Hi, I'd like you to start on a benchtop machine that laser-marks and sorts screw-cap sample tubes. The buyer is an integrator who equips labs one site at a time and would take about 60 a year. The machine takes one tube from a rack, reads the 2D code in its base, marks its wall anywhere around, and puts it back in the same rack or another. Racks have the ANSI/SLAS 1 footprint (127.76 x 85.48 mm), and at least eight must fit. They hold 96 tubes at 9 mm pitch (caps 8.6 mm, tubes 45 mm long), 48 at 13.5 mm (12.6 and 35) or 24 at 18 mm (16.4 and 23). Payload is 50 g. Handling a full rack of 96 may take 20 minutes, laser time not counted.

It stands on a normal lab bench under a shelf: 900 mm wide, 900 deep including the mains cord, 1 m high, everything shut, and no more than 120 kg. It gets 230 V and may draw 600 W. Lab staff load it from the front and want to see what it's doing. The integrator's people also want to reach in from both sides when they set it up. It must be a Class 1 laser product (IEC 60825-1), nobody may get at moving parts, and a spilled tube mustn't reach the mains. For each site they will change the rack layout, and sometimes whatever holds the tube, with hand tools.

Aim for 18,000 euros in parts and labour. We're a sheet metal and small machining shop. Moulds and press tools won't pay at this number, and our deburring machines take flat sheets and small parts only, so the edges of any big folded panel are handwork.

**Design reasoning**

## What the racks and the clock ask

Nine racks in three rows of three, at 136 by 120 mm pitch, meet the eight with one spare. Their outermost wells span 371 by 308 mm. With the marking port to the left of them, the tube has to travel 457 mm sideways. I give X 520 mm and Y 332 mm.

Twenty minutes for 96 tubes is 12.5 s each. Each tube needs six vertical strokes, about 640 mm in all, or 4.3 s at 150 mm/s. Two crossings at 500 mm/s take about 2 s. With turning, gripping and the way to the next tube it comes to about 9 s.

## An arm from behind, nothing in front

A gantry would need a second guide across the front, just where hands and eyes go. A bought jointed arm at the middle of the rear would need about 520 mm of reach to the far corner, and would take too much of the cost target. So one beam lies at the rear, and a cantilever arm reaches forward over the racks. Front and both sides stay free for glazed doors.

The price is a tipping moment. The head is about 2.8 kg at 475 mm from the rails, and the arm with its carriage about 6 kg at no more than 290 mm: 13 + 17 = 30 N m. Two size 12 rails 75 mm apart turn that into 400 N, or 200 N for each of two blocks. Accelerating X adds about 150 N. Blocks of this size are rated for more than 3 kN, so this is light duty for them.

The arm is 6061 plate, 25 mm thick and 180 high, with pockets. It is weakest sideways; along much of its length the pockets leave 84 mm of height: I = 84 x 25³/12 = 109,000 mm⁴. The head's 19 N under acceleration bends it about 0.08 mm, which is gone once it stands still.

## Belts across, a screw down

At 500 mm/s a screw of 8 mm lead would turn at 3,750 rpm, too fast for a stepper. A 20-tooth HTD 3M pulley moves 60 mm a turn and needs 500 rpm. The X drive's 60 N takes 60 x 9.55 mm = 0.57 N m from a 1.2 N m motor, and accelerates 8.8 kg at 6.8 m/s². Y needs 28 N, or 0.27 N m of 0.55.

Z has to stay up when the power fails. A Tr8 x 8 screw lifts the 1 kg slide directly, but this lead can run back, so the motor has a spring brake. Holding 10.3 N takes only 0.013 N m of its 0.3.

The turn axis spins about 0.4 kg within a 29 mm radius. Reaching 360 degrees a second in 0.1 s takes about 0.01 N m of the 0.06 available. Its two 6801 bearings sit 22 mm apart in one bore, and a slip ring feeds the gripper.

Rubber bumpers end X and Y. At full speed the arm carries 1.1 J, which presses two bumpers of 45 N/mm in by about 5 mm.

## Pins between the caps

At 9 mm pitch, 8.6 mm caps leave 0.4 mm between neighbours. No ordinary jaw or collet fits there, but the diagonal gaps between four caps do take a 2 mm pin. Each of the two fingers carries two hardened pins that stand 8 mm below it. Opened by 0.8 mm, they clear the caps by 0.5 mm. Between 12.6 mm caps they have 0.4 mm.

The same pins take the 16.4 mm cap with 4.7 mm of the 5.5 mm opening. If the rated 6.5 N is shared by both jaws, friction of 0.2 still holds 1.3 N against the tube's 0.5 N. At 26 N on one jaw a pin sees 18 N at 5 mm: 92 N mm / 0.79 mm³ = 117 MPa, low for hardened steel.

## The gripper is the laser's lid

Clear doors can't be the laser barrier, so the beam lives in a closed black aluminium chamber let into the deck. A shutter over its port would need a drive, a guide and its own monitoring. Instead the gripper closes the port: 46 mm in a 48 mm bore, 35 mm deep, touching nothing. A ledge with a 41 mm opening lies 7 mm below the gripper, so a ray straight from the chamber can enter the 1 mm gap only at a slant, and hits its wall within 3 mm.

A safety switch in the chamber's lid sees the gripper only when it is at least 26 mm deep, and the laser's interlock needs it. The code reader looks up through a window under the tube. Fume air enters by a folded path of three lanes.

## Doors that wait for the machine

The glazed doors are 6 mm polycarbonate, routed from sheet, because they guard a moving arm. The fixed corner pane is acrylic, which bends hot over a simple form. A guard lock in the hood bolts each glazed door until the axes have run out; X stops in about 0.07 s. The lock holds only the top corner, and a pull on a handle twists the foot open. The front and left doors therefore have a coded switch low down as well.

## A case without tools

Fifteen pieces of sawn 30 mm slot profile make the frame. A welded frame would need a fixture and straightening. The covers are laser-cut, folded 5052 sheet, mostly 2 mm. In steel they would weigh nearly three times their roughly 20 kg, and the machine would pass 120 kg. The long panels get their 0.3 mm edge break by hand on the flat blank. Flat covers get it on the router.

The guide beams are milled. The X beam's two rail seats and their threads are cut in one set-up, so the spacing of its rails doesn't depend on the frame; the arm's single rail lies against three pins. The rack locators are acetal on a 6 mm aluminium tray.

## Power, cables and spills

The laser takes 192 W, logic 137 W and the motor supply up to 200 W. At 88 % efficiency that is about 600 W from the mains. Cables reach the arm and head through two chains of 38 mm radius, 7.6 times the thickest cable. The joint between deck and rear wall is sealed, and a vented cover with a closed roof stands over the three supplies.

## Building and changing it

The frame comes first, then the floor units, optics, electrical plate and X beam. Rear panels, wall and deck follow. Arm and head are built on a bench, set on two dowels and screwed from behind through the beam. Skirts, hood, doors and back cover close it.

On site the tray lifts off two dowels after ten screws, and the gripper comes off with three set screws. The filter cassette slides out behind the service door.

## Check against the brief

The model below still lacks the nest springs and the locks' outside release named at the end, and can't be released without them.

- **Racks:** met, nine.
- **Tubes:** missed. The jaws take all three caps, but the pins can still hit them in a rack that has shifted, most of all in the 48 rack. The shortest tube's wall sits 6 to 19 mm above the lens axis, so the mirrors must steer up to it, and its base code lies 22 mm higher than the longest tube's, so the reader must focus over that range: both to be tested.
- **Payload:** met, 50 g.
- **Time:** met by calculation, about 14 minutes for 96.
- **Space:** met. 814 mm over handle and hinges, 828 mm from key to bent cord, 885 mm high.
- **Mass:** my budget is 90 kg and the parts list tends toward 100. Either is under 120; to be weighed.
- **Supply:** 230 V, met. 600 W by calculation, with no margin: the drives' currents must be set so that the motor supply stays below its 200 W, and the draw is then to be measured.
- **Class 1:** to be tested on the first machine.
- **Guarding:** locks and switches on the doors, to be proved on each machine.
- **View and access:** met. While they swing, the side doors need about 420 mm on the left and 530 on the right. The right one has no handle and is pushed open from inside.
- **Spills:** to be tested.
- **Changes on site:** met, with hand tools.
- **Volume:** met, no mould or press tool.
- **Cost:** not costed; bought parts and shop hours have to be added up against the 18,000 euros before release. Steppers and belts, sawn profile, folded sheet and the missing shutter serve it.

Two weak spots remain. A rack of nominal size can shift about 0.37 mm each way in its nest. If it lies hard in one corner, that uses up nearly all the pins' room in the 96 and 24 racks and slightly more than all of it in the 48 rack. The 0.01 and 0.06 mm left in the first two are less than the 0.1 mm that a tube can move in its well, so positions must be taught with racks seated the same way. A rack 0.25 mm under size, which ANSI/SLAS 1 allows, shifts about 0.5 mm each way; hard in one corner, that is more than the pins have room for in any of the three. Lab staff won't seat every rack the same way, so each nest needs springs that push its rack into the same corner. Their force, travel and lead-in have to be worked out: a 24 rack full of 50 g tubes weighs about 1.3 kg and takes about 4 N to slide at a friction of 0.3, an empty one of 75 g must still go down past the same springs, and only 7.5 mm lies between two nests in a row. Then it has to be tested that racks still drop in fully and lift out easily. And a power cut leaves the doors locked; the hand releases are under a hatch with twelve screws. The locks must get a release that a tool can work from outside, which isn't in the model yet.

design.py (build123d, millimetres) builds the pieces and their assembly, and ends with product, the parts list, where each made piece names the folder of its shop programs. Its other words: bodies: what moves as one, the first standing still; joins: how the copies of a body hold; joints: a tree, each at 0 in the pose drawn; after: joints that move first; stops: copies that meet at the end of a range; couples: gears, screws, belts and cables; cables: drawn only; order: each copy with the way it comes from, and how far; show: about six seconds of the product at work; tube: a soft hose that may be pinched shut; yearly: how many are made in a year; spec: the ratings, loads, sizes and flows of such a product; turn: leaves its place by turning; drives: what moves each axis; tools: tool points with their payload; unit: two parts of one bought reducer or screw. Part 1 of 5:

FILE: design.py
"""Benchtop laser marker and sorter for sample tubes: a cantilever X-Y-Z handler with a turning gripper in a glazed case."""
import math
from collections import defaultdict, namedtuple
from contextlib import contextmanager
from functools import cache

from build123d import *


# ---------------------------------------------------------------- Case
HALF_W, HALF_D, CORNER_R = 390, 350, 80
Z_SKIRT, Z_SILL, Z_EAVE, Z_TOP = 40, 271, 683, 885
THIN, SKIN, PLATE, PANE, GAP = 1, 2, 3, 6, 1
LIP, HOOD_LIP, REAR_LIP = 26, 30, 56  # inward flanges
EDGE_BREAK = 0.3  # on cut edges that a hand meets: flat covers get it on the router, folded ones at the bench before they are folded
CORNER = Vector(CORNER_R - HALF_W, CORNER_R - HALF_D)
INSIDE_X, INSIDE_Y = HALF_W - PANE, HALF_D - PANE
WALL_Y, PANEL_Y, SLOT_Z, SLOT_END_X, SLOT_BACK_Y = 176, 178, 557, 310, 240
SEAM_X, SERVICE_Y = 343, -38
DOOR_X, SIDE_DOOR_Y = -225, -233.5
HATCH_SIZE, HATCH_Y, HATCH_R, HATCH_RIM, HATCH_INSET = (530, 440), -20, 15, 8, 38
SCREEN_AT, SCREEN_SIZE, SCREEN_BODY, BEZEL = (261, 784), (202, 140), (176, 114, 28), 8
STOP_AT, STOP_SIZE, STOP_PITCH, SWITCH_HOLE = (-208, 155), 127, (58, 64), 22.3
BUTTON_Z = 145
SERVICE_WINDOW_AT, SERVICE_WINDOW = (74, 264), (153, 90)
HINGE_SIZE, HINGE_HOLES, HINGE_LEAF, HINGE_RISE, HINGE_KNUCKLE, HINGE_PIN, DOOR_SWING = (37, 43), (25.4, 31.8), 4, 6.5, 11, 6, 180
NUT_PLATE_T = 4
DOOR_SWITCH, SWITCH_GAP, ACTUATOR_T = (26, 12, 12), 1.5, 5  # no door stops on its switch
SWITCH_INSET = DOOR_SWITCH[1] / 2 + SWITCH_GAP + ACTUATOR_T
LOW_SWITCH_Z = 320  # a pull on a locked door's handle twists its foot open, so a switch watches that corner from behind the handle's strip
SWITCH_LEAD_D, LEAD_GROMMET_HOLE, LEAD_GROMMET_D = 4, 7, 10  # its lead goes down through the deck
DOOR_LOCK, DOOR_LOCK_END, DOOR_LOCK_NOSE, DOOR_LOCK_HOLES, DOOR_LOCK_INSET = (56, 24, 80), 9, 10, (23, 38), 12.5  # guard locks inside the hood; sizes count from the bolt
BOLT_D, BOLT_L, BOLT_STROKE, BOLT_COLLAR = 6, 25, 8, (9, 3)
KEEPER, KEEPER_T, KEEPER_EYE, KEEPER_HOLES, KEEPER_EDGE, KEEPER_GAP = (40, 14, 20), 4, 8, (11, 31), 10, 2
CATCH, CATCH_EAR, CATCH_HOLES, CATCH_SLOT_Y, STRIKE = (32, 13, 13), 3, 24, -6.9, (30, 1.2, 12)  # magnetic catches
SLOT_COVER_SCREWS = (567, 672)
FRONT_HINGES, LEFT_HINGES, SERVICE_HINGES = (320, 633), (385, 633), (90, 282)
HANDLE_X, HANDLE_STRIP, HANDLE_GRIP, HANDLE_T, HANDLE_STUDS = 380, 33, (20, 218), 1.5, (27, 187)
Z_DOOR = (Z_SILL + GAP, Z_EAVE - GAP)
Z_HANDLE = sum(Z_DOOR) / 2
POST, STRIKE_POST, STRIKE_TAB = 20, (16, 10), (16, 12)
LEFT_POST_AT, HINGE_POST_AT, STRIKE_POST_AT = (-374, -244), (-236, -334), (HANDLE_X - HANDLE_STUDS[0], -332.5)
PANE_TABS = (10, 30, 70)  # degrees round the corner
FOOT_AT, FOOT_D = (317, 278), 50
BACK_T, FAN, FAN_T, FAN_HOLES = 1.5, 80, 25, 71.5  # back of the case
REAR_SCREWS_Z, HOOD_SCREWS_Z, BACK_SCREWS_X = (100, 370, 640), (720, 835), 373
FANS_AT, INLET_AT, NETWORK_AT, EXHAUST_AT = ((-40, 150), (-180, 660)), (280, 145), (190, 135), (-250, 110)
INLET_LEADS = {6: (0, 10, -32), 3: (7, -14, -32)}  # diameter and place of the mains lead and the earth wire
EXHAUST_D, INLET_SOCKET, INLET_SCREWS, CORD_D, PLUG_D, PLUG_AT = 40, -13.5, 40, 7.2, 39.5, (40, 440)  # IEC 60320 C14, and a CEE 7/7 plug

# ---------------------------------------------------------------- Frame of 30 mm slot 8 profile
BAR, CORE_D, GROOVE, GROOVE_LIP, GROOVE_WIDE, GROOVE_DEEP = 30, 6.8, 8.2, 2.2, 16.5, 9
Z_UNDER = Z_SKIRT + SKIN
Z_FLOOR = Z_UNDER + PLATE
FRAME_X, LEG_Y, UPRIGHT_Y, MID_X = 345, -305, 303, -130
LOW_Z, HIGH_Z, TOP_Z = Z_FLOOR + BAR / 2, Z_SILL - BAR / 2, 863
LOW_CROSS_Y, HIGH_CROSS_Y = (-240, 243), (-47, 243)
FRAME_FRONT, UPRIGHT_FRONT, FRAME_BACK = LEG_Y - BAR / 2, UPRIGHT_Y - 1.5 * BAR, UPRIGHT_Y + 1.5 * BAR
BRACKET, BRACKET_T, BRACKET_HOLE = 28, 4, 18
SLOT_NUT_X, SLOT_NUT_T, SLOT_NUT_BALL, SLOT_NUT_BALL_X = (-5, 11), 5.6, 3.5, 7  # from its thread
REST_PIN, EDGE_PIN = (5, 30, 9), (3, 8, 2.5)  # diameter, length, and how far it stands out

# ---------------------------------------------------------------- Deck, racks and marking station
DECK_T, DECK_SEAL, TRAY_T, NEST_DEEP = 6, 2, 6, 3
Z_DECK = Z_SILL + DECK_T
Z_NEST = Z_DECK + TRAY_T - NEST_DEEP
RACK, NEST = (127.76, 85.48), (128.5, 86.2)  # ANSI/SLAS 1 footprint, and a nest that takes it 0.5 over size when coated
RACK_RECESS = (62, 2, 7)  # in the middle of each long side, above the nest
NEST_RELIEF, NEST_RELIEF_INSET, NEST_LEAD_IN, LEAD_IN_TIP = 8, 2.8, 2, 0.5
NEST_AT, NEST_PITCH = (71, -68), (136, 120)
TRAY_X, TRAY_Y = (-140, 282), (-255, 112)
TRAY_SCREWS_X, TRAY_SCREWS_Y, TRAY_INNER_SCREWS_X = (TRAY_X[0] + 12, TRAY_X[1] - 12), (TRAY_Y[0] + 8, TRAY_Y[1] - 8), (19, 155)
TRAY_DOWEL, TRAY_DOWELS_X, TRAY_SLOT, TRAY_NOTCH = 5, (-103, 245), 3, (20, 10, 1.5)
LOCATOR = (42, 7.5, 6)
LOCATOR_HOLES, LEAD_IN = 28, 1.5
STATION_X, STATION_Y = (-349, -142), (-60, -18)
Z_BOX, BOX_FRONT_Y, BOX_RIGHT = 338, -28, (-168, -129)
PORT_X, PORT_Y, COLLAR_D, COLLAR_H, PORT_D, COLLAR_SCREWS = -200, 20, 64, 11, 48, 57
Tubes = namedtuple("Tubes", "columns rows pitch cap_d cap_h length rack_h nest")
RACKS = {96: Tubes(12, 8, 9, 8.6, 8, 45, 30, (0, 1)), 48: Tubes(8, 6, 13.5, 12.6, 10, 35, 25, (1, -1)), 24: Tubes(6, 4, 18, 16.4, 6, 23, 18, (-1, 0))}
EMPTY_WELL = (-4.5, -22.5)
GRIP_X, GRIP_Y = NEST_AT[0] + EMPTY_WELL[0], NEST_AT[1] + NEST_PITCH[1] + EMPTY_WELL[1]
# Laser chamber and optics
Z_OPTICS, OPTICS_T, Z_BEAM = Z_SILL - BAR, 8, 276
CHAMBER_X, CHAMBER_Y, CHAMBER_WALL, CHAMBER_R = (-232, -170), (-14, 120), (4.5, 8, 6), 9.5
LID_T, WINDOW_D, WINDOW_T, LENS_D, FUME_Y, FUME_D = 5, 30, 2, 46, 60, 18
Z_CEILING = 2 * Z_BEAM - Z_OPTICS - CHAMBER_WALL[2]
# The port is a labyrinth that nothing rubs: the gripper stands 35 deep in a dark bore with 1 all round, and a ledge under its rim shades that gap from the chamber
PORT_LEAD_IN, COLLAR_SPIGOT, PORT_APERTURE, PORT_LEDGE_T = 1.5, (51, 6), 41, 2
CHAMBER_ROOF = Z_BOX - SKIN - Z_CEILING
PORT_STEPS = ((COLLAR_SPIGOT[0] + 0.15, COLLAR_SPIGOT[1] - SKIN + 0.3), (PORT_D, CHAMBER_ROOF - PORT_LEDGE_T), (PORT_APERTURE, CHAMBER_ROOF + 1))  # diameter, depth
BAFFLE_T, BAFFLE_Z, BAFFLE_RIM, AIR_WAY, AIR_WALL, AIR_SLOT_Z = 23, (243, 302), 8, (14, 20), 4, (259, 277)  # the air inlet, a light trap of three lanes
AIR_LANES = [PORT_Y + k * (AIR_WAY[0] + AIR_WALL) for k in range(3)]
BAFFLE_Y = (AIR_LANES[0] - AIR_WAY[0] / 2 - BAFFLE_RIM, AIR_LANES[-1] + AIR_WAY[0] / 2 + BAFFLE_RIM)
WINDOW_RING, WINDOW_SEAT = (26, 1.5), 3.2  # the seat squeezes the O-ring by a fifth
PORT_SWITCH, PORT_SWITCH_D, PORT_SWITCH_ENDS = Vector(CHAMBER_X[0] - LID_T, PORT_Y, 320), 12, (-12, 53)  # it sees the gripper only when that is 26 or more deep in the port
SCANNER_Y, SCANNER_SIZE, FOCUS_SHIFTER, ISOLATOR_Y, ISOLATOR_L = 185, (70, 74, 70), (44, 38, 45), 203, 115

# ---------------------------------------------------------------- Guides and belts
Guide = namedtuple("Guide", "width height pitch top block_w block_l holes deep")
SIZE_12 = Guide(12, 8, 25, 13, 27, 45.4, (20, 20), 3.5)
SIZE_15 = Guide(15, 10, 40, 16, 32, 42.1, (20, 25), 4)
Toothed = namedtuple("Toothed", "pitch back land depth root tip flange rim")
HTD_3M = Toothed(3, 0.8, 0.38, 1.15, 1.05, 0.55, 1.2, 2.3)
GT2 = Toothed(2, 0.38, 0.25, 0.7, 0.62, 0.35, 1, 1.6)
TEETH = 20
PULLEY_R = TEETH * HTD_3M.pitch / (2 * math.pi)
BUFFER_D, BUFFER_H, BUFFER_CORE, BUFFER_BORE, BUFFER_TOP = 16, 10, 8, 7.7, 12.5  # the rubber is stretched over its steel core
BUMPER_D, BUMPER_L, BUMPER_PLATE, BUMPER_STUD = 12, 15, 1.5, 10  # 45 N a mm: at full speed the arm presses its two in by 5 to 6, the head its one by 3 to 4
END_STOP, END_STOP_GRIP = (10, 12), 11  # the posts that carry the bumpers
SENSOR, SENSOR_HOLES, LEAD_HOLE = (22, 8, 7.5), 8, 13  # the hole passes a 3-pole JST XH plug
Z_CARRIAGE, CLAMP_L, CLAMP_HEEL, CLAMP_H, CLAMP_SCREW = 700, 38, 10, 6, 6.5  # belts and their clamps
Z_BELT = Z_CARRIAGE + PLATE + HTD_3M.back + PULLEY_R
TENSIONER, TENSIONER_NOSE, TENSIONER_SINK, TENSIONER_LOCK, TENSIONER_TRAVEL = (39, 26, 8), 9, 7.5, (20, 7), (-2, 4)
Chain = namedtuple("Chain", "width height radius length pitch")
X_CHAIN, Y_CHAIN = Chain(35, 20, 38, 280, 20), Chain(25, 15, 38, 175, 15)  # they bend no cable tighter than 7.5 diameters
CHAIN_END_L, CHAIN_END_TOP, CHAIN_CHEEK = 16, 2.5, 6.4

# ---------------------------------------------------------------- X axis
X_RANGE = (-280, 240)
BEAM_T, BEAM_HALF, BEAM_Z = 12, 383, (560, 740)
BEAM_CORE = 20  # between the uprights, where the arm twists it
BEAM_Y = UPRIGHT_FRONT - BEAM_T
X_RAIL_Z, X_RAIL_L, X_BLOCKS, RAIL_SEAT = (575, 650), 648, 70, 1  # the rails run 6 past the blocks at each end of the range
BEAM_HOLE, BEAM_HOLE_X = 5, -284  # midway between the rails
X_HOME, X_CHAIN_X = Vector(-325, BEAM_Y, 594), -26.5
X_CARRIAGE_W, X_CARRIAGE_T = 100, 16
X_CARRIAGE_Y = BEAM_Y + RAIL_SEAT - SIZE_12.top
X_BUMPER_RISE = SIZE_12.top + X_CARRIAGE_T / 2
X_MOTOR_X, X_BELT_SPAN, X_BELT_W, MOTOR_WALL = 298, 637.5, 15, 5
X_CLAMP_X, SHAFT_GAP, X_MOTOR_L, X_BRACKET_Y = -15.5, 6, 56, 211

# ---------------------------------------------------------------- Y axis
Y_RANGE = (-266, 66)  # about 10 past the outermost wells
ARM_X, ARM_T, ARM_FRONT = -28, 25, -314
ARM_FACE, ARM_ROOT = ARM_X + ARM_T / 2, X_CARRIAGE_Y - X_CARRIAGE_T
ARM_SCREWS_Z, ARM_DOWELS_Z = (592, 630, 668), (611, 649)
X_RAIL_X = ARM_X + sum(X_RANGE) / 2
X_STOPS_X = [ARM_X + end + side * (X_CARRIAGE_W / 2 + BUMPER_L + END_STOP[0] / 2) for end, side in zip(X_RANGE, (-1, 1))]  # each pair stands a bumper's length beyond the carriage at its end of the range
ARM_COVER_X, ARM_COVER_Z, ARM_COVER_BACK, ARM_SIDE_TOP = (ARM_X - 34, ARM_FACE + 11), (544, 700), 166, 657
Y_RAIL_Z, Y_RAIL_L, Y_BLOCKS, Y_BUMPER_RISE = 677, 434, (14, 60), 16.5  # the rail runs 7 past the blocks at each end of the range
Y_MOTOR_Y, Y_MOTOR_L, Y_BELT_SPAN, Y_BELT_W = 190, 48, 460.5, 9
Y_HOME, Y_CHAIN_Y, Y_CHAIN_END, Y_CLAMP_Y = Vector(ARM_FACE, 152, 698), -20, 50, 35.5  # the clamp's screws stand clear of those of the front block

# ---------------------------------------------------------------- Head: x and y count from the gripper's axis
Z_RANGE, MARK_Z = (-129, 21), -124
HEAD_X, HEAD_Y, HEAD_Z = (-59, 31), (-31, 75), (487, 739)
Y_CARRIAGE_T, Y_CARRIAGE_Y, Y_CARRIAGE_Z, Y_LUG = 8, (-15, 89), 620, (5, 7, 20)
Y_STOPS_Y = [GRIP_Y + end + face + side * (BUMPER_L + END_STOP[0] / 2) for end, face, side in zip(Y_RANGE, Y_CARRIAGE_Y, (-1, 1))]
COLUMN_X, COLUMN_Y, COLUMN_Z, COLUMN_SEAT, SEAT_RELIEF = (-58, -30), (8, 20), (488, 730), 1, 5
Z_RAIL_X, Z_RAIL_FOOT, Z_RAIL_L, Z_BLOCKS = -40, 429, 275, (590, 640)
SLIDE_X, SLIDE_T, SLIDE_Z = (-54, -22), 8, (492, 665)
SLIDE_Y = COLUMN_Y[0] - SIZE_12.top
NUT_BRACKET_T, MOTOR_PLATE_T, SCREW_AT, SCREW_L, LEAD = 8, 6, (-32, 44), 200, 8
LEAD_NUT, LEAD_NUT_FLANGE, LEAD_NUT_HOLES = (10.2, 15), (22, 3.5), 16  # the flanged nut of a Tr8 screw
Z_MOTOR = COLUMN_Z[1] + MOTOR_PLATE_T
Z_MOTOR_L, BRAKE_L, Z_HOME, TURN_HOME_X = 48, 30, Vector(-51, COLUMN_Y[1], 700), 21.5
GROMMET, UPPER_GROMMET, LOWER_GROMMET = (22, 9), (11, 55), (11, 0)  # their holes pass the plugs
LOOM = {"grip": (-7, 3), "z home": (-3, 2.5), "turn": (1, 3), "turn home": (7, 2.5)}  # place in a grommet, diameter
LOOP_BOTTOM, LOOP_TOP, LOOP_FRONT = 572, 688, -21  # the cables to the slide
HOUSING, HOUSING_Z, HOUSING_LIP, BEARING, BEARING_SEAT = 36, (492, 521), 2, (12, 21, 5), 21.01  # 6801: tight on the spindle (k5), sliding in the housing (H7)
BEARINGS_Z = (HOUSING_Z[0] + HOUSING_LIP, HOUSING_Z[1] - BEARING[2])
TURN_TEETH, TURN_SPAN, TURN_BELT_W, Z_TURN_PULLEY = 40, 48.6, 6, 525
SPINDLE_SPACER, BEARING_SPACER = (14.8, 12.2, Z_TURN_PULLEY - HOUSING_Z[1]), (20.8, 18, BEARINGS_Z[1] - BEARINGS_Z[0] - BEARING[2])
INNER_SPACER = (*SPINDLE_SPACER[:2], BEARING_SPACER[2])
FLANGE_D, FLANGE_Z, SPINDLE_TOP, SPINDLE_BORE = 58, (479, 486), 543, 8  # the bore passes the grip motor's 6-pole JST SH plug
SPIGOT, SPIGOT_PLAY, SPIGOT_GROOVE, MOTOR_ROOM, LOCK_Z, LOCK_L, FLANGE_PIN_X = (26, 9), 0.04, (24, 3.15), 19, 474, 10, -18
SLIP_RING, SLIP_RING_FLANGE, SLIP_RING_HOLES, SLIP_RING_ROTOR, SLIP_RING_STAND, SLIP_RING_POSTS = (12.4, 19.5), (24, 2), 18, (5, 10), 20, 14.5
Z_SLIP_RING = HOUSING_Z[1] + SLIP_RING_STAND + 2 * PLATE
GRIPPER_D, Z_JAW, GRIPPER_COVER_T = 46, 441, 3
JAW_RANGE, JAW_POCKET, JAW_T, JAW_PLAY, GRIP_MOTOR_Z = (-1, 5.5), (35, 25), 5, 0.06, 451.5
MODULE, PINION_TEETH, BACKLASH, GRIP_SHAFT = 0.5, 18, 0.05, (3, 2.5)  # the shaft: diameter, and over its flat
PINION_R = MODULE * PINION_TEETH / 2
FINGER_X, FINGER_FOOT, FINGER_W, FINGER_BLEND, Z_FINGER, PIN_D, PIN_L = (1.3, 7.2), (11.5, 10.5), 12, 3, 427, 2, 16
FINGER_SCREW, FINGER_DOWEL, FINGER_DOWELS = (6.4, 8.3), (2, 8), 6.6  # two dowels locate each finger on its rack, and the screw between them only clamps
PIN_OFFSET = ((RACKS[96].cap_d + PIN_D) / 2 - 0.03) * math.sqrt(0.5)  # the pins press into the cap
Z_TIP, Z_PIN = 380, 419

# ---------------------------------------------------------------- Electrics
PLATE_Z, DIN_Z, DIN_X, UNITS_Z = (285, 548), 335, (-5, 320), 470
DRIVES_X, CONTROLLER_X, CARD_X, COMPUTER_X = (290, 240, 190), 60, -100, -245
DIN_UNITS = {"Mains terminals": ([290], 36), "Contactor": ([232, 186], 45), "Supply terminals": ([138], 48), "Safety controller": ([85], 45), "Safety relay": ([35], 45)}  # x of each, width
CONTROLLER, HEAD_BOARD, HEAD_BOARD_AT, BOARD_T, BOARD_INSET, STAND = (160, 100), (84, 46), (-14, -6), 1.6, 4, 10
SOURCE_AT, SOURCE, FILTER_AT, FILTER = (-60, -60), (215, 286, 95), (-250, 75), (150, 200, 140)
CASSETTE = ((-75, 65), (-92, 68), (39, 134))  # in the filter's case: above the floor rail, and within the service door's opening
SUPPLY, SUPPLY_X, SUPPLIES = (215, 115, 30), 172, {"Laser supply": -150, "Motor supply": -10, "Logic supply": 130}
MAINS_LEAD_Y, OUTPUT_LEAD_Y, LEADS_Z = 35, -25, Z_FLOOR + 12
SUPPLY_COVER_X, SUPPLY_COVER_TOP, SUPPLY_COVER_T, VENT_W, VENT_PITCH, VENT_Z, NOTCH_W = (56, 290), 110, 1.5, 3, 8, (85, 100), 9
DRIVE, CARD, COMPUTER, READER, EARS = (34, 110, 60), (110, 90, 25), (130, 110, 45), (44, 44, 38), 11
EARTH_AT, EARTH_FLANGE, LUG_END = (305, 305), 13, (18, 0, 4)
Z_LOOM, LOOM_X, LOOM_Y = 876, 373, 238  # the cables under the roof
# Connectors of the boards: place, and number of poles
CONTROLLER_PORTS = {"supply": (-62, -42, 2), "safety": (-36, -42, 4), "start": (-12, -42, 2), "port": (10, -42, 3), "blower": (30, -42, 2), "fan 1": (46, -42, 2), "fan 2": (62, -42, 2),
                    "x drive": (-60, 42, 4), "y drive": (-42, 42, 4), "z drive": (-24, 42, 4), "brake": (-7, 42, 3), "head": (10, 42, 5), "x home": (28, 42, 3), "y home": (44, 42, 3), "computer": (61, 42, 4)}
HEAD_PORTS = {"z home": (-6, 17, 3), "turn": (9, 17, 4), "turn home": (25, 17, 3), "bus": (4, -17, 5), "grip": (23, -17, 6)}

# ---------------------------------------------------------------- Screws
UP, DOWN, LEFT, RIGHT, FRONT, BACK = (Vector(v) for v in ((0, 0, 1), (0, 0, -1), (-1, 0, 0), (1, 0, 0), (0, -1, 0), (0, 1, 0)))
CAP, BUTTON, FLAT, HEX = "Cap screw", "Button screw", "Countersunk screw", "Hexagon screw"
STANDARD = {CAP: "ISO4762", BUTTON: "ISO7380", FLAT: "ISO10642", HEX: "ISO4017"}
THREAD_PITCH = {1.6: 0.35, 2: 0.4, 2.5: 0.45, 3: 0.5, 4: 0.7, 5: 0.8, 6: 1, 8: 1.25, 10: 1.5}
TAP_DRILL = {1.6: 1.25, 2: 1.6, 2.5: 2.05, 3: 2.5, 4: 3.3, 5: 4.2, 6: 5, 8: 6.8}
CLEARANCE = {1.6: 1.8, 2: 2.4, 2.5: 2.9, 3: 3.4, 4: 4.5, 5: 5.5, 6: 6.6, 8: 9}
CAP_HEAD = {1.6: 3, 2: 3.8, 2.5: 4.5, 3: 5.5, 4: 7, 5: 8.5, 6: 10}
BUTTON_HEAD = {3: 5.7, 4: 7.6, 5: 9.5, 8: 14}
KEY = {1.6: 1.5, 2: 1.5, 2.5: 2, 3: 2.5, 4: 3, 5: 4, 6: 5, 8: 6}
CLINCH = {3: (4.2, 6.3, 1.5), 4: (5.4, 7.9, 2)}  # hole, body, height
INSERT, WASHER_T = (4, 4), 2  # an M3 insert: diameter, length; a large M8 washer
STUD_HOLE, PRESS, BEARING_FIT, SLIP = 6, 0.02, 0.006, 0.02


# ================================================================ Features that many pieces use
CUT = Mode.SUBTRACT
STANDING = (Align.CENTER, Align.CENTER, Align.MIN)


def span(size, middle=0):
    return middle - size / 2, middle + size / 2


def facing(at, way, along=None):
    """A place whose z points this way."""
    return Location(Plane(origin=at, z_dir=way, x_dir=along or (BACK if abs(way.X) > 0.9 else (RIGHT - way * way.X).normalized())))


def grid(xs, ys, zs):
    return [Vector(x, y, z) for x in xs for y in ys for z in zs]


def around(diameter, count, first, z, centre=(0, 0)):
    return [Vector(*centre, z) + Vector(diameter / 2, 0).rotate(Axis.Z, first + k * 360 / count) for k in range(count)]


def block(x, y, z, mode=Mode.ADD):
    with Locations((min(x), min(y), min(z))):
        Box(*(abs(b - a) for a, b in (x, y, z)), align=(Align.MIN,) * 3, mode=mode)


def rods(d, length, points, way=UP, mode=Mode.ADD):
    with Locations(*(facing(p, way) for p in points)):
        Cylinder(d / 2, length, align=STANDING, mode=mode)


def disc(d, z, mode=Mode.ADD):
    rods(d, z[1] - z[0], [(0, 0, z[0])], mode=mode)


def outline(*corners):
    """A face through (x, y) or (x, y, radius) corners."""
    with BuildSketch() as sketch:
        Polygon(*(c[:2] for c in corners), align=None)
        for x, y, r in (c for c in corners if len(c) > 2 and c[2]):
            fillet(sketch.vertices().sort_by_distance((x, y, 0))[0], r)
    return sketch.sketch


def oblong(x, y, r=0):
    return outline((x[0], y[0], r), (x[1], y[0], r), (x[1], y[1], r), (x[0], y[1], r))


def slot(a, b, width):
    a, b = Vector(a), Vector(b)
    with BuildSketch() as sketch:
        SlotCenterPoint((a + b) / 2, b, width)
    return sketch.sketch


def d_section(d, over_flat):
    with BuildSketch() as sketch:
        Circle(d / 2)
        with Locations((over_flat, 0)):
            Rectangle(d, d, mode=CUT)
    return sketch.sketch


def prism(shape, axis, reach, mode=Mode.ADD):
    """Extrudes a face along "x" (drawn in y, z), "y" (drawn in x, z) or "z" (drawn in x, y)."""
    plane, way = {"x": (Plane.YZ, RIGHT), "y": (Plane.XZ, BACK), "z": (Plane.XY, UP)}[axis]
    extrude(Pos(way * min(reach)) * (plane * shape), amount=abs(reach[1] - reach[0]), dir=way, mode=mode)


def turned(*points):
    """Revolves a section of (radius, z) about z."""
    revolve(Plane.XZ * outline(*points), Axis.Z)


def strip(t, *path):
    """The section of a folded sheet: its outer face runs along the path and turns left; (x, y, outer radius) at each bend."""
    points = [Vector(p[:2]) for p in path]
    normals = [UP.cross((b - a).normalized()) for a, b in zip(points, points[1:])]
    inner = [p + (m + n) * (t / (1 + m.dot(n))) for p, m, n in zip(points, [normals[0], *normals], [*normals, normals[-1]])]
    return outline(*path, *reversed([(q.X, q.Y, p[2] - t if len(p) > 2 else 0) for p, q in zip(path, inner)]))


def lip(a, b, way, wall, width, t, relief=""):
    """A square flange, inner radius t, on the edge a to b of a wall's outer face. wall: the way along the wall from that edge; relief: the ends, "a" or "b", that get a notch."""
    a, b = Vector(a), Vector(b)
    plane = Plane(origin=a, x_dir=way, z_dir=way.cross(wall))
    along, length = (b - a).normalized(), (b - a).length
    extrude(plane * oblong((-t, t), (-t, 2 * t)), amount=length, dir=along, mode=CUT)
    for end in relief:
        extrude(Pos(along * (length if end == "b" else -t)) * (plane * oblong((-t, 3 * t), (-t, 2.5 * t))), amount=t, dir=along, mode=CUT)
    extrude(plane * strip(t, (0, 3 * t), (0, 0, 2 * t), (width, 0)), amount=length, dir=along)


def broken_edges(sheet, way, below=Z_TOP):
    """Chamfers the rim of one skin of a folded sheet: the largest face that looks this way, and all that run on from it."""
    faces = sheet.faces()
    skin, rim = [max((f for f in faces if f.normal_at().dot(way) > 0.999), key=lambda f: f.area)], []
    for face in skin:
        for edge in face.edges():
            other = next(f for f in faces if f != face and edge in f.edges())
            if face.normal_at(edge @ 0.5).dot(other.normal_at(edge @ 0.5)) < 0.999:
                rim.append(edge)
            elif other not in skin:
                skin.append(other)
    chamfer([edge for edge in rim if edge.center().Z < below], EDGE_BREAK)


def broken_lip(path, axis, reach, way):
    """A flange of a cover with its bend, its edges broken on both sides; its flat looks this way."""
    with BuildPart() as flange:
        prism(strip(SKIN, *path), axis, reach)
        broken_edges(flange, way)
        broken_edges(flange, -way)
    return flange.part


def vents(at, diameter):
    """Upright slots that fill a circle."""
    steps = range(-int(diameter / 16) + 1, int(diameter / 16))
    halves = [(at[0] + 8 * k, round(math.sqrt((diameter / 2) ** 2 - (8 * k) ** 2)) - 3) for k in steps]
    return Sketch([face for x, half in halves for face in slot((x, at[1] - half), (x, at[1] + half), 5).faces()])


@cache
def bore(*section):
    """The room of a hole along z, from its (diameter, depth) corners."""
    corners = [(0, 0, section[0][1]), *((d / 2, 0, z) for d, z in section if d), (0, 0, section[-1][1])]
    return Solid.revolve(Face(Wire.make_polygon(corners)), 360, Axis.Z)


def clearance_hole(f, first):
    wide, head = CLEARANCE[f.d], CAP_HEAD.get(f.d, 0) + 0.4
    if first and f.kind == FLAT:
        return "countersunk", ((2.24 * f.d, 0), (wide, 1.12 * f.d - wide / 2), (wide, f.grip))
    if first and f.sink:
        return "counterbored", ((head, -f.sink), (head, 0), (wide, 0), (wide, f.grip))
    return "plain", ((wide, 0), (wide, f.grip))


def tapped_hole(f):
    pitch, drill = THREAD_PITCH[f.d], TAP_DRILL[f.d]
    if f.how == "clinch":
        return "plain", ((CLINCH[f.d][0], f.grip), (CLINCH[f.d][0], f.grip + PLATE))
    if f.how == "insert":
        return "flat", ((INSERT[0], f.grip), (INSERT[0], f.grip + INSERT[1] + 0.6))
    end = f.length + {"blind": max(1.5 * pitch, 1), "jack": TENSIONER_TRAVEL[1] + 1.5 * pitch, "unit": 0.5, "core": 3, "through": 8}[f.how]
    beyond = ((drill, end), (drill, end + 3 * pitch), (0, end + 3 * pitch + 0.3 * drill))  # the tapping drill goes deeper
    return "tapped", ((f.d, f.grip), (f.d, end), *beyond * (f.how in ("blind", "jack")))


def holes_of(piece):
    """The kind, section and place of each hole that the build sheet asks of this piece."""
    copy, back = f"{piece}-1", PLACES[piece][0].inverse()
    holes = [(*clearance_hole(f, copy == f.through[0]), f.points, f.way) for f in FIXINGS if copy in f.through]
    holes += [(*tapped_hole(f), f.points, f.way) for f in FIXINGS if copy == f.into]
    holes += [(kind, ((d, 0), (d, length), (0, length + 0.3 * d)), points, way) for kind, d, length, points, way, into in PINHOLES if copy == into]
    return [(kind, section, back * facing(p, way)) for kind, section, points, way in holes for p in points]


def screw_holes(piece):
    add([at * bore(*section) for _, section, at in holes_of(piece)], mode=CUT)

# ================================================================ Frame
def profile_section(cells):
    """Corners of the 30 x 30 or 30 x 90 slot 8 profile, and of its hollows; the long side lies along y."""
    half, middles = BAR / 2, [BAR * (k - (cells - 1) / 2) for k in range(cells)]
    side = [(GROOVE / 2, 0), (GROOVE / 2, GROOVE_LIP), (GROOVE_WIDE / 2, GROOVE_LIP), (GROOVE_WIDE / 2, GROOVE_DEEP - 4.2), (GROOVE_WIDE / 2 - 4.2, GROOVE_DEEP)]
    groove = [(-s, d) for s, d in side] + side[::-1]
    rim = [(half - d, m + s) for m in middles for s, d in groove] + [(half, half * cells, 2)] + [(-s, half * cells - d) for s, d in groove] + [(-half, half * cells, 2)]
    hollows = [[(x, (a + b) / 2 + y) for x, y in ((12.5, 4), (9, 4), (4, 9), (-4, 9), (-9, 4), (-12.5, 4), (-12.5, -4), (-9, -4), (-4, -9), (4, -9), (9, -4), (12.5, -4))] for a, b in zip(middles, middles[1:])]
    return rim + [(-c[0], -c[1], *c[2:]) for c in rim], hollows, middles


def profile(piece, length, cells=1):
    rim, hollows, middles = profile_section(cells)
    with BuildPart() as bar:
        prism(outline(*rim), "z", (0, length))
        for hollow in hollows:
            prism(outline(*hollow), "z", (0, length), CUT)
        rods(CORE_D, length, grid([0], middles, [0]), mode=CUT)
        screw_holes(piece)
    return bar.part


def make_floor_rail():
    return profile("Floor rail", FRAME_BACK - FRAME_FRONT)


def make_cross_rail():
    return profile("Cross rail", 2 * FRAME_X - BAR)


def make_deck_cross_rail():
    return profile("Deck cross rail", 2 * FRAME_X - BAR)


def make_deck_side_rail():
    return profile("Deck side rail", UPRIGHT_FRONT - FRAME_FRONT - BAR)


def make_mid_rail():
    return profile("Mid rail", HIGH_CROSS_Y[1] - HIGH_CROSS_Y[0] - BAR)


def make_leg():
    return profile("Leg", Z_SILL - Z_FLOOR - BAR)


def make_upright():
    return profile("Upright", TOP_Z - LOW_Z, 3)


def make_floor_plate():
    x, y = INSIDE_X + 1, INSIDE_Y + 1
    with BuildPart() as floor:
        prism(outline((-x, -y, CORNER_R - 5), (x, -y, 3), (x, FRAME_BACK - 2, 3), (-x, FRAME_BACK - 2, 3)), "z", (0, PLATE))
        rods(10.5, PLATE, grid(span(2 * FOOT_AT[0]), span(2 * FOOT_AT[1]), [0]), mode=CUT)
        for k in range(-18, 19):  # air inlet
            prism(slot((15 * k, -310), (15 * k, -270), 6), "z", (0, PLATE), CUT)
        screw_holes("Floor plate")
    return floor.part


# ================================================================ Covers
def make_front_skirt():
    with BuildPart() as skirt:
        prism(strip(SKIN, (-HALF_W, SERVICE_Y - GAP / 2), (-HALF_W, -HALF_D, CORNER_R), (SEAM_X, -HALF_D)), "z", (Z_SKIRT, Z_SILL))
        for z, wall in ((Z_SKIRT, UP), (Z_SILL, DOWN)):  # with relief notches beside the rolled corner
            lip((CORNER.X + 4, -HALF_D, z), (SEAM_X, -HALF_D, z), BACK, wall, LIP, SKIN, "a")
            lip((-HALF_W, CORNER.Y + 4, z), (-HALF_W, SERVICE_Y - GAP / 2, z), RIGHT, wall, LIP, SKIN, "a")
        prism(oblong(span(STOP_SIZE, STOP_AT[0]), span(STOP_SIZE, STOP_AT[1]), 5), "y", (-HALF_D, SKIN - HALF_D), CUT)
        broken_edges(skirt, FRONT)
        screw_holes("Front skirt")
    return skirt.part


def make_right_skirt():
    with BuildPart() as skirt:
        prism(strip(SKIN, (SEAM_X + GAP, -HALF_D), (HALF_W, -HALF_D, 2 * SKIN), (HALF_W, PANEL_Y - GAP)), "z", (Z_SKIRT, Z_SILL))
        for z, wall in ((Z_SKIRT, UP), (Z_SILL, DOWN)):
            lip((HALF_W, LIP + 4 - HALF_D, z), (HALF_W, PANEL_Y - GAP, z), LEFT, wall, LIP, SKIN, "a")
        broken_edges(skirt, RIGHT)
        screw_holes("Right skirt")
    return skirt.part


def make_stop_panel():
    with BuildPart() as panel:
        prism(oblong(span(STOP_SIZE + 33), span(STOP_SIZE + 33), 5), "z", (-SKIN, 0))
        rods(SWITCH_HOLE, SKIN, grid(span(STOP_PITCH[0]), span(STOP_PITCH[1], BUTTON_Z - STOP_AT[1]), [0]), DOWN, CUT)
        screw_holes("Stop panel")
    return panel.part


def rear_panel(piece, side):
    x, top, r, root = side * HALF_W, Z_EAVE - GAP / 2, 2 * SKIN, 3 * SKIN
    lips = [broken_lip(path[::side], axis, reach, way) for path, axis, reach, way in (
        (((x - side * LIP, PANEL_Y), (x, PANEL_Y, r), (x, PANEL_Y + root)), "z", (Z_FLOOR + 1, top), FRONT),
        (((x, HALF_D - root), (x, HALF_D, r), (x - side * REAR_LIP, HALF_D)), "z", (Z_FLOOR + 1, top), BACK),
        (((x - side * LIP, Z_SKIRT), (x, Z_SKIRT, r), (x, Z_SKIRT + root)), "y", (PANEL_Y + root, HALF_D - root), DOWN))]
    with BuildPart() as panel:
        block((x, x - side * SKIN), (PANEL_Y + r, HALF_D - r), (Z_SKIRT + r, top))
        broken_edges(panel, LEFT)
        broken_edges(panel, RIGHT)
        add(lips)
        screw_holes(piece)
    return panel.part


def make_left_rear_panel():
    return rear_panel("Left rear panel", -1)


def make_right_rear_panel():
    return rear_panel("Right rear panel", 1)


def make_back_cover():
    y = (HALF_D, HALF_D + BACK_T)
    with BuildPart() as cover:
        prism(oblong(span(2 * HALF_W - 8), (Z_UNDER, Z_TOP - PLATE), 3), "y", y)
        for at in FANS_AT:
            prism(vents(at, FAN), "y", y, CUT)
        prism(vents(EXHAUST_AT, EXHAUST_D - 4), "y", y, CUT)
        prism(oblong(span(27.5, INLET_AT[0]), span(47.5, INLET_AT[1]), 1), "y", y, CUT)
        rods(24, BACK_T, [(NETWORK_AT[0], HALF_D, NETWORK_AT[1])], BACK, CUT)
        rods(BUTTON_HEAD[5] + 2.5, BACK_T, grid(span(2 * FRAME_X), [HALF_D], REAR_SCREWS_Z + HOOD_SCREWS_Z), BACK, CUT)  # it lifts off over the screws of the hood and the rear panels
        screw_holes("Back cover")
    return cover.part


def make_inner_wall():
    x, (left, right), notch = INSIDE_X - 1, span(SCANNER_SIZE[0] + 10, PORT_X), Z_OPTICS + SCANNER_SIZE[2] + 4
    with BuildPart() as wall:
        prism(outline((-x, Z_SILL), (left, Z_SILL), (left, notch, 3), (right, notch, 3), (right, Z_SILL), (x, Z_SILL), (x, SLOT_Z - 2 * SKIN), (-x, SLOT_Z - 2 * SKIN)), "y", (WALL_Y, PANEL_Y))
        lip((LIP + 2 - HALF_W, WALL_Y, SLOT_Z), (HALF_W - LIP - 2, WALL_Y, SLOT_Z), BACK, DOWN, SLOT_BACK_Y - WALL_Y, SKIN)
    return wall.part


def make_slot_cover():
    with BuildPart() as cover:
        prism(oblong((SLOT_END_X, INSIDE_X - 1), (SLOT_Z + GAP / 2, Z_DOOR[1]), 1), "y", (WALL_Y, PANEL_Y))
        screw_holes("Slot cover")
    return cover.part


def make_hood():
    x, y, r = HALF_W, HALF_D, 2 * SKIN
    with BuildPart() as hood:
        prism(strip(SKIN, (REAR_LIP - x, y), (-x, y, r), (-x, -y, CORNER_R), (x, -y, r), (x, y, r), (x - REAR_LIP, y)), "z", (Z_EAVE, Z_TOP - PLATE))
        lip((-x, CORNER.Y + 4, Z_EAVE), (-x, WALL_Y, Z_EAVE), RIGHT, UP, HOOD_LIP, SKIN, "ab")
        lip((CORNER.X + 4, -y, Z_EAVE), (x - 12, -y, Z_EAVE), BACK, UP, HOOD_LIP, SKIN, "ab")
        lip((x, HOOD_LIP + 4 - y, Z_EAVE), (x, WALL_Y, Z_EAVE), LEFT, UP, HOOD_LIP, SKIN, "ab")
        broken_edges(hood, FRONT, Z_TOP - 2 * PLATE)  # the top edge is welded to the roof
        prism(oblong(span(SCREEN_BODY[0] + 1, SCREEN_AT[0]), span(SCREEN_BODY[1] + 1, SCREEN_AT[1]), 1), "y", (-y, SKIN - y), CUT)
        screw_holes("Hood")
    return hood.part


def hatch_outline(grown):
    return oblong(span(HATCH_SIZE[0] + 2 * grown), span(HATCH_SIZE[1] + 2 * grown, HATCH_Y), max(HATCH_R + grown, 5))


def make_roof():
    x, y, r = HALF_W, HALF_D, 2 * SKIN
    with BuildPart() as roof:
        prism(outline((-x, -y, CORNER_R), (x, -y, r), (x, y, r), (-x, y, r)), "z", (-PLATE, 0))
        prism(hatch_outline(GAP / 2), "z", (-PLATE, 0), CUT)
    return roof.part


def make_hatch_frame():
    with BuildPart() as frame:
        prism(hatch_outline(15), "z", (-PLATE, 0))
        prism(hatch_outline(-2 * HATCH_RIM), "z", (-PLATE, 0), CUT)
        screw_holes("Hatch frame")
    return frame.part


def make_hatch():
    with BuildPart() as hatch:
        prism(hatch_outline(0), "z", (-PLATE, 0))
        screw_holes("Hatch")
    return hatch.part


def service_window(grown):
    return oblong(*(span(size + 2 * grown, at) for size, at in zip(SERVICE_WINDOW, SERVICE_WINDOW_AT)), 6)


def make_service_door():
    with BuildPart() as door:
        prism(oblong((SERVICE_Y + GAP / 2, PANEL_Y - GAP), (Z_SKIRT, Z_BOX), 1), "x", (0, PLATE))
        prism(service_window(0), "x", (0, PLATE), CUT)
        screw_holes("Service door")
    return door.part


def make_service_panel():
    with BuildPart() as panel:
        prism(service_window(7), "x", (0, SKIN))
    return panel.part


# ================================================================ Glazing
def make_front_door():
    with BuildPart() as door:
        prism(oblong((DOOR_X + GAP / 2, HALF_W), Z_DOOR, 1), "y", (0, PANE))
        screw_holes("Front door")
    return door.part


def make_left_door():
    front, rear, step = SIDE_DOOR_Y + GAP / 2, PANEL_Y - GAP, SERVICE_Y - GAP
    with BuildPart() as door:
        prism(outline((front, Z_DOOR[0], 1), (step, Z_DOOR[0], 1), (step, Z_BOX + 2, 3.5), (rear, Z_BOX + 2, 1), (rear, Z_DOOR[1], 1), (front, Z_DOOR[1], 1)), "x", (0, PANE))
        screw_holes("Left door")
    return door.part


def make_right_door():
    with BuildPart() as door:
        prism(oblong((GAP - INSIDE_Y, PANEL_Y - GAP), Z_DOOR, 1), "x", (-PANE, 0))
        screw_holes("Right door")
    return door.part


def make_corner_pane():
    with BuildPart() as pane:
        prism(strip(PANE, (-HALF_W, SIDE_DOOR_Y - GAP / 2), (-HALF_W, -HALF_D, CORNER_R), (DOOR_X - GAP / 2, -HALF_D)), "z", Z_DOOR)
        with Locations(*(Location(CORNER + UP * Z_DOOR[0], (0, 0, a)) * Pos(PANE / 2 - CORNER_R, 0) for a in PANE_TABS)):
            Box(2 * PANE, 4, 8, mode=CUT)
        screw_holes("Corner pane")
    return pane.part


def post(piece):
    with BuildPart() as bar:
        prism(oblong(span(POST), span(POST), 1), "z", (0, Z_EAVE - Z_DECK))
        screw_holes(piece)
    return bar.part


def make_left_post():
    return post("Left post")


def make_hinge_post():
    return post("Hinge post")


def make_strike_post():
    (left, right), top = span(STRIKE_POST[0]), Z_EAVE - Z_DECK
    tip, under = left - STRIKE_TAB[0], top - STRIKE_TAB[1]
    with BuildPart() as bar:
        prism(outline((left, 0), (right, 0), (right, top), (tip, top), (tip, under, 3), (left, under, 3)), "y", span(STRIKE_POST[1]))
        screw_holes("Strike post")
    return bar.part


def make_handle():
    (reach, length), t = HANDLE_GRIP, HANDLE_T
    with BuildPart() as grip:
        prism(strip(t, (-3 * t, 0), (0, 0, 2 * t), (0, reach + t)), "y", span(length))
        fillet(grip.edges().filter_by(Axis.X).group_by(Axis.Z)[-1], 12)
        broken_edges(grip, LEFT)
        broken_edges(grip, RIGHT)
    with BuildPart() as handle:
        prism(oblong((-HANDLE_STRIP, -2 * t), span(Z_DOOR[1] - Z_DOOR[0]), 1), "z", (0, t))
        broken_edges(handle, UP)
        add(grip.part)
    return handle.part


def make_nut_plate():
    with BuildPart() as plate:
        prism(oblong(span(12), span(HINGE_SIZE[1]), 4), "z", (-NUT_PLATE_T, 0))
        screw_holes("Nut plate")
    return plate.part


# ================================================================ Deck and marking station
def make_deck():
    (left, right), (front, rear) = STATION_X, STATION_Y
    with BuildPart() as deck:
        prism(outline((-INSIDE_X, -INSIDE_Y, CORNER_R - PANE), (INSIDE_X, -INSIDE_Y, 1), (INSIDE_X, WALL_Y - DECK_SEAL, 1), (right, WALL_Y - DECK_SEAL, 1), (right, front, 3),
                      (left, front, 3), (left, rear, 1), (-INSIDE_X, rear, 1)), "z", (0, DECK_T))
        screw_holes("Deck")
    return deck.part


def make_station_plate():
    left, right, front, rear, inner = STATION_X[0] + GAP, STATION_X[1] - GAP, STATION_Y[0] + GAP, STATION_Y[1], CHAMBER_X[1] + 4
    with BuildPart() as plate:
        prism(outline((left, front, 3), (right, front, 3), (right, TRAY_Y[1], 1), (inner, TRAY_Y[1], 1), (inner, rear, 3), (left, rear, 1)), "z", (0, DECK_T))
        screw_holes("Station plate")
    return plate.part


def tray_outline():
    return oblong(TRAY_X, TRAY_Y, 8)


NESTS = [Vector(NEST_AT) + p for p in grid(*([k * pitch for k in (-1, 0, 1)] for pitch in NEST_PITCH), [0])]
LEAD_IN_L = NEST[0] - 2 * NEST_RELIEF_INSET

def make_tray():
    with BuildPart() as tray:
        prism(tray_outline(), "z", (0, TRAY_T))
        with BuildSketch(Plane.XY.offset(TRAY_T)), Locations(*NESTS):
            Rectangle(*NEST)
            with GridLocations(*(side - 2 * NEST_RELIEF_INSET for side in NEST), 2, 2):
                Circle(NEST_RELIEF / 2)  # frees the rack's corners, whatever their radius
        extrude(amount=-NEST_DEEP, mode=CUT)
        with BuildSketch(Plane.XY.offset(TRAY_T)), Locations(*(p + BACK * (NEST[1] / 2 - LEAD_IN_TIP) for p in NESTS)):
            SlotCenterToCenter(LEAD_IN_L, 2 * (NEST_LEAD_IN + LEAD_IN_TIP))  # the rear edge has no locator, and guides the rack in itself
        extrude(amount=-NEST_LEAD_IN - LEAD_IN_TIP / 2, taper=45, mode=CUT)
        prism(slot(*((x, TRAY_SCREWS_Y[0]) for x in span(TRAY_SLOT, TRAY_DOWELS_X[1])), TRAY_DOWEL + SLIP), "z", (0, TRAY_T), CUT)  # the second dowel only clocks the tray
        prism(oblong(span(TRAY_NOTCH[0], NEST_AT[0]), span(2 * TRAY_NOTCH[1], TRAY_Y[0]), 4), "z", (0, TRAY_NOTCH[2]), CUT)  # to lift it off its dowels
        screw_holes("Tray")
    return tray.part


def make_locator():
    length, width, height = LOCATOR
    with BuildPart() as locator:
        block(span(length), span(width), (0, height))
        chamfer(locator.edges().filter_by(Axis.X).group_by(Axis.Z)[-1], LEAD_IN)
        screw_holes("Locator")
    return locator.part


BOX_PATH = ((PLATE - HALF_W, BOX_FRONT_Y), (BOX_RIGHT[0], BOX_FRONT_Y, 2 * SKIN), (BOX_RIGHT[1], WALL_Y - GAP))  # the service door shuts against its left end


def make_box_wall():
    with BuildPart() as wall:
        prism(strip(SKIN, *BOX_PATH), "z", (0, Z_BOX - SKIN - Z_DECK))
    return wall.part


def make_box_top():
    with BuildPart() as top:
        prism(outline(*BOX_PATH, (BOX_PATH[0][0], BOX_PATH[-1][1])), "z", (-SKIN, 0))
        rods(COLLAR_SPIGOT[0] + 1, SKIN, [(PORT_X, PORT_Y, 0)], DOWN, CUT)
        for p in around(COLLAR_SCREWS, 4, 45, 0, (PORT_X, PORT_Y)):  # the collar's screws pass in notches
            prism(slot((PORT_X, PORT_Y), p, CLEARANCE[3]), "z", (-SKIN, 0), CUT)
        screw_holes("Box top")
    return top.part


def make_collar():
    r, bore, spigot, end = COLLAR_D / 2, PORT_D / 2, COLLAR_SPIGOT[0] / 2, -COLLAR_SPIGOT[1]
    with BuildPart() as collar:  # its spigot centres it in the chamber and laps both joints of the box top against light
        turned((bore, end), (spigot - 0.5, end), (spigot, end + 0.5), (spigot, 0), (r, 0), (r, COLLAR_H - 0.5), (r - 0.5, COLLAR_H), (bore + PORT_LEAD_IN, COLLAR_H), (bore, COLLAR_H - PORT_LEAD_IN))
        screw_holes("Collar")
    return collar.part


def chamber_opening(shrunk=0):
    _, end, bottom = CHAMBER_WALL
    return oblong((CHAMBER_Y[0] + end + shrunk, CHAMBER_Y[1] - end - shrunk), (bottom + shrunk, Z_CEILING - Z_OPTICS - shrunk), CHAMBER_R - shrunk)


def make_chamber():
    height, (side, end, bottom) = Z_BOX - SKIN - Z_OPTICS, CHAMBER_WALL
    with BuildPart() as chamber:
        block(CHAMBER_X, CHAMBER_Y, (0, height))
        prism(chamber_opening(), "x", (CHAMBER_X[0], CHAMBER_X[1] - side), CUT)
        for d, deep in PORT_STEPS:
            rods(d, deep, [(PORT_X, PORT_Y, height)], DOWN, CUT)
        rods(WINDOW_D - 4, bottom + 1, [(PORT_X, PORT_Y, 0)], UP, CUT)
        rods(FUME_D, bottom, [(PORT_X, FUME_Y, 0)], UP, CUT)
        rods(LENS_D + 0.5, end + 1, [(PORT_X, CHAMBER_Y[1], Z_BEAM - Z_OPTICS)], FRONT, CUT)
        screw_holes("Chamber")
    return chamber.part


def make_chamber_lid():  # its spigot makes the joint light-tight
    with BuildPart() as lid:
        block((-LID_T, 0), CHAMBER_Y, (1, Z_BOX - SKIN - Z_OPTICS - 1))
        prism(chamber_opening(0.2), "x", (0, 2))
        prism(slot(*((PORT_Y, z - Z_OPTICS) for z in AIR_SLOT_Z), AIR_WAY[0]), "x", (-LID_T, 2), CUT)  # blows across the tube and the reader's window
        screw_holes("Chamber lid")
    return lid.part


def make_air_baffle():  # air comes in at its top and winds to the lid's slot; light would have to turn five corners
    (first, second, third), (wide, deep) = AIR_LANES, AIR_WAY
    low, high = BAFFLE_Z[0] + AIR_WALL + wide / 2, BAFFLE_Z[1] - AIR_WALL - wide / 2
    way = [(first, AIR_SLOT_Z[0]), (first, high), (second, high), (second, low), (third, low), (third, BAFFLE_Z[1] + wide)]
    with BuildPart() as baffle:
        prism(oblong(BAFFLE_Y, BAFFLE_Z, 3), "x", (-BAFFLE_T, 0))
        for a, b in zip(way, way[1:]):
            prism(slot(a, b, wide), "x", (-deep, 0), CUT)
        screw_holes("Air baffle")
    return baffle.part


def make_beam_stop():
    with BuildPart() as stop:
        prism(oblong(span(44), span(36), 3), "y", (0, PLATE))
        screw_holes("Beam stop")
    return stop.part


def make_optics_plate():
    with BuildPart() as plate:
        prism(oblong((-FRAME_X - BAR / 2, MID_X + BAR / 2), (-20, 224), 5), "z", (-OPTICS_T, 0))
        prism(oblong((-318, -250), (20, 190), 10), "z", (-OPTICS_T, 0), CUT)
        rods(WINDOW_D - 4, OPTICS_T, [(PORT_X, PORT_Y, 0)], DOWN, CUT)
        rods(WINDOW_D + 0.2, WINDOW_SEAT, [(PORT_X, PORT_Y, -OPTICS_T)], UP, CUT)  # the window is changed from below
        rods(FUME_D, OPTICS_T, [(PORT_X, FUME_Y, 0)], DOWN, CUT)
        screw_holes("Optics plate")
    return plate.part


# ================================================================ X and Y axes
def tensioner_pocket(idler):
    """Room for the tension slide, whose tail points away from the motor."""
    return oblong((idler - TENSIONER[0] + TENSIONER_NOSE - 7, idler + TENSIONER_NOSE - TENSIONER_TRAVEL[0]), span(TENSIONER[1] + 0.2, Z_BELT), 3.1)


def motor_pocket(at, side):
    return oblong(span(side + 3, at), (Z_BELT - side / 2 - 1.5, BEAM_Z[1] + 10), 4.5)


def make_x_beam():
    (bottom, top), end, corner = BEAM_Z, FRAME_X - BAR / 2 - 1, motor_pocket(X_MOTOR_X, NEMA_23.side).bounding_box().min
    with BuildPart() as beam:
        block(span(2 * BEAM_HALF), (0, BEAM_T), BEAM_Z)
        prism(outline((-end, bottom), (end, bottom), (end, corner.Y), (corner.X, corner.Y, 4.5), (corner.X, top), (-end, top)), "y", (BEAM_T, BEAM_CORE))
        prism(motor_pocket(X_MOTOR_X, NEMA_23.side), "y", (MOTOR_WALL, BEAM_T), CUT)
        rods(NEMA_23.pilot + 0.1, MOTOR_WALL, [(X_MOTOR_X, 0, Z_BELT)], BACK, CUT)
        prism(tensioner_pocket(X_MOTOR_X - X_BELT_SPAN), "y", (0, TENSIONER_SINK), CUT)
        rods(LEAD_HOLE, BEAM_CORE, [(X_HOME.X + 28, 0, X_HOME.Z)], BACK, CUT)
        for low in (z - SIZE_12.width / 2 for z in X_RAIL_Z):  # each rail is pressed down onto the lower wall of its seat
            block(span(2 * BEAM_HALF), (0, RAIL_SEAT), (low, low + SIZE_12.width + 0.5), CUT)
        screw_holes("X beam")
    return beam.part


def end_stop(piece, rise):
    """A post that stands in a seat of its beam; the bumper's axis lies rise above the seat."""
    with BuildPart() as stop:
        block(span(END_STOP[0]), span(END_STOP[1]), (0, rise + BUMPER_D / 2))
        screw_holes(piece)
    return stop.part


def make_x_end_stop():
    return end_stop("X end stop", X_BUMPER_RISE)


def make_y_end_stop():
    return end_stop("Y end stop", Y_BUMPER_RISE)


def make_x_carriage():
    with BuildPart() as carriage:
        prism(oblong(span(X_CARRIAGE_W), (BEAM_Z[0], Z_CARRIAGE), 4), "y", (-X_CARRIAGE_T, 0))
        screw_holes("X carriage")
    return carriage.part


def make_arm_beam():
    x = span(ARM_T)
    with BuildPart() as beam:
        block(x, (ARM_FRONT, ARM_ROOT), BEAM_Z)
        for k in range(4):
            prism(oblong(span(104, -245 + 121 * k), (BEAM_Z[0] + 16, 640), 10), "x", x, CUT)
        for k in range(3):
            prism(oblong(span(110, -190 + 127 * k), (694, BEAM_Z[1] - 14), 10), "x", x, CUT)
        prism(motor_pocket(Y_MOTOR_Y, NEMA_17.side), "x", (x[0], x[1] - MOTOR_WALL), CUT)
        rods(NEMA_17.pilot + 0.1, ARM_T, [(x[0], Y_MOTOR_Y, Z_BELT)], RIGHT, CUT)
        rods(LEAD_HOLE, ARM_T, [(x[0], Y_HOME.Y - 22, Y_HOME.Z)], RIGHT, CUT)
        prism(tensioner_pocket(Y_MOTOR_Y - Y_BELT_SPAN), "x", (x[1] - TENSIONER_SINK, x[1]), CUT)
        for y in Y_STOPS_Y:  # these seats keep the end stops from turning
            prism(oblong(span(END_STOP[0] + 8, y), span(END_STOP[1] + 0.5, Y_RAIL_Z), 3.1), "x", (x[1] - RAIL_SEAT, x[1]), CUT)
        screw_holes("Arm beam")
    return beam.part


def make_tension_slide():
    length, width, height = TENSIONER
    with BuildPart() as slide:
        prism(oblong((-TENSIONER_NOSE, length - TENSIONER_NOSE), span(width), 3.5), "z", (-height, 0))
        for y in span(2 * TENSIONER_LOCK[1]):
            prism(slot(*((TENSIONER_LOCK[0] - end, y) for end in TENSIONER_TRAVEL), CLEARANCE[4]), "z", (-height, 0), CUT)
        screw_holes("Tension slide")
    return slide.part


def belt_clamp(piece, belt_width):  # its ribs stand between the teeth of an HTD 3M belt
    land, reach = HTD_3M.back + HTD_3M.land, belt_width + 1.5
    with BuildPart() as clamp:
        block(span(CLAMP_L), (-CLAMP_HEEL, reach), (0, CLAMP_H))
        block(span(CLAMP_L), (0, reach), (0, land), CUT)
        with Locations((0, reach / 2, 0)), GridLocations(HTD_3M.pitch, 1, 13, 1):
            Box(2.2, reach, land + HTD_3M.depth + 0.15, align=STANDING, mode=CUT)
        screw_holes(piece)
    return clamp.part


def clamp_base(piece, belt_width):
    with BuildPart() as base:
        prism(oblong(span(CLAMP_L), (-CLAMP_HEEL, belt_width + 1.5), 1), "z", (-PLATE, 0))
        screw_holes(piece)
    return base.part


def make_x_belt_clamp():
    return belt_clamp("X belt clamp", X_BELT_W)


def make_y_belt_clamp():
    return belt_clamp("Y belt clamp", Y_BELT_W)


def make_x_clamp_base():
    return clamp_base("X clamp base", X_BELT_W)


def make_y_clamp_base():
    return clamp_base("Y clamp base", Y_BELT_W)


def make_chain_shelf():
    with BuildPart() as shelf:
        prism(oblong((-320, 0), (UPRIGHT_FRONT - X_CHAIN.width - 1, UPRIGHT_FRONT), 2), "z", (0, PLATE))
        screw_holes("Chain shelf")
    return shelf.part


def chain_top(chain):
    return 2 * chain.radius + chain.height + CHAIN_END_TOP


def make_x_chain_bracket():
    x, top = span(ARM_T), PLATE + chain_top(X_CHAIN) + SKIN
    with BuildPart() as bracket:
        block(x, (-SKIN, 0), (2 * SKIN, top - 2 * SKIN))
        lip((x[0], 0, 0), (x[1], 0, 0), FRONT, UP, 68, SKIN)
        lip((x[0], -SKIN, top), (x[1], -SKIN, top), BACK, DOWN, 58, SKIN)
        screw_holes("X chain bracket")
    return bracket.part


def make_y_chain_bracket():
    y, top = (20, Y_CHAIN_END), BEAM_Z[1] + chain_top(Y_CHAIN) + SKIN
    with BuildPart() as bracket:
        block((-SKIN, 0), y, (COLUMN_Z[1] - 3, top))
        lip((0, y[0], top), (0, y[1], top), LEFT, DOWN, 58, SKIN)
        screw_holes("Y chain bracket")
    return bracket.part


def make_arm_cover():
    (left, right), (bottom, top) = ARM_COVER_X, ARM_COVER_Z
    with BuildPart() as cover:
        prism(strip(THIN, (left, top), (left, bottom, 2 * THIN), (right, bottom)), "y", (ARM_FRONT - THIN, ARM_COVER_BACK))
        screw_holes("Arm cover")
    return cover.part


def make_arm_side():
    (left, right), (bottom, top), front = ARM_COVER_X, ARM_COVER_Z, ARM_FRONT - THIN
    with BuildPart() as side:
        prism(strip(THIN, (left + THIN, front + 18), (left + THIN, front, 2 * THIN), (right, front, 2 * THIN), (right, ARM_COVER_BACK)), "z", (bottom + 2 * THIN, top))
        block((right - 4, right), (front, ARM_COVER_BACK), (ARM_SIDE_TOP, top), CUT)
        screw_holes("Arm side")
    return side.part
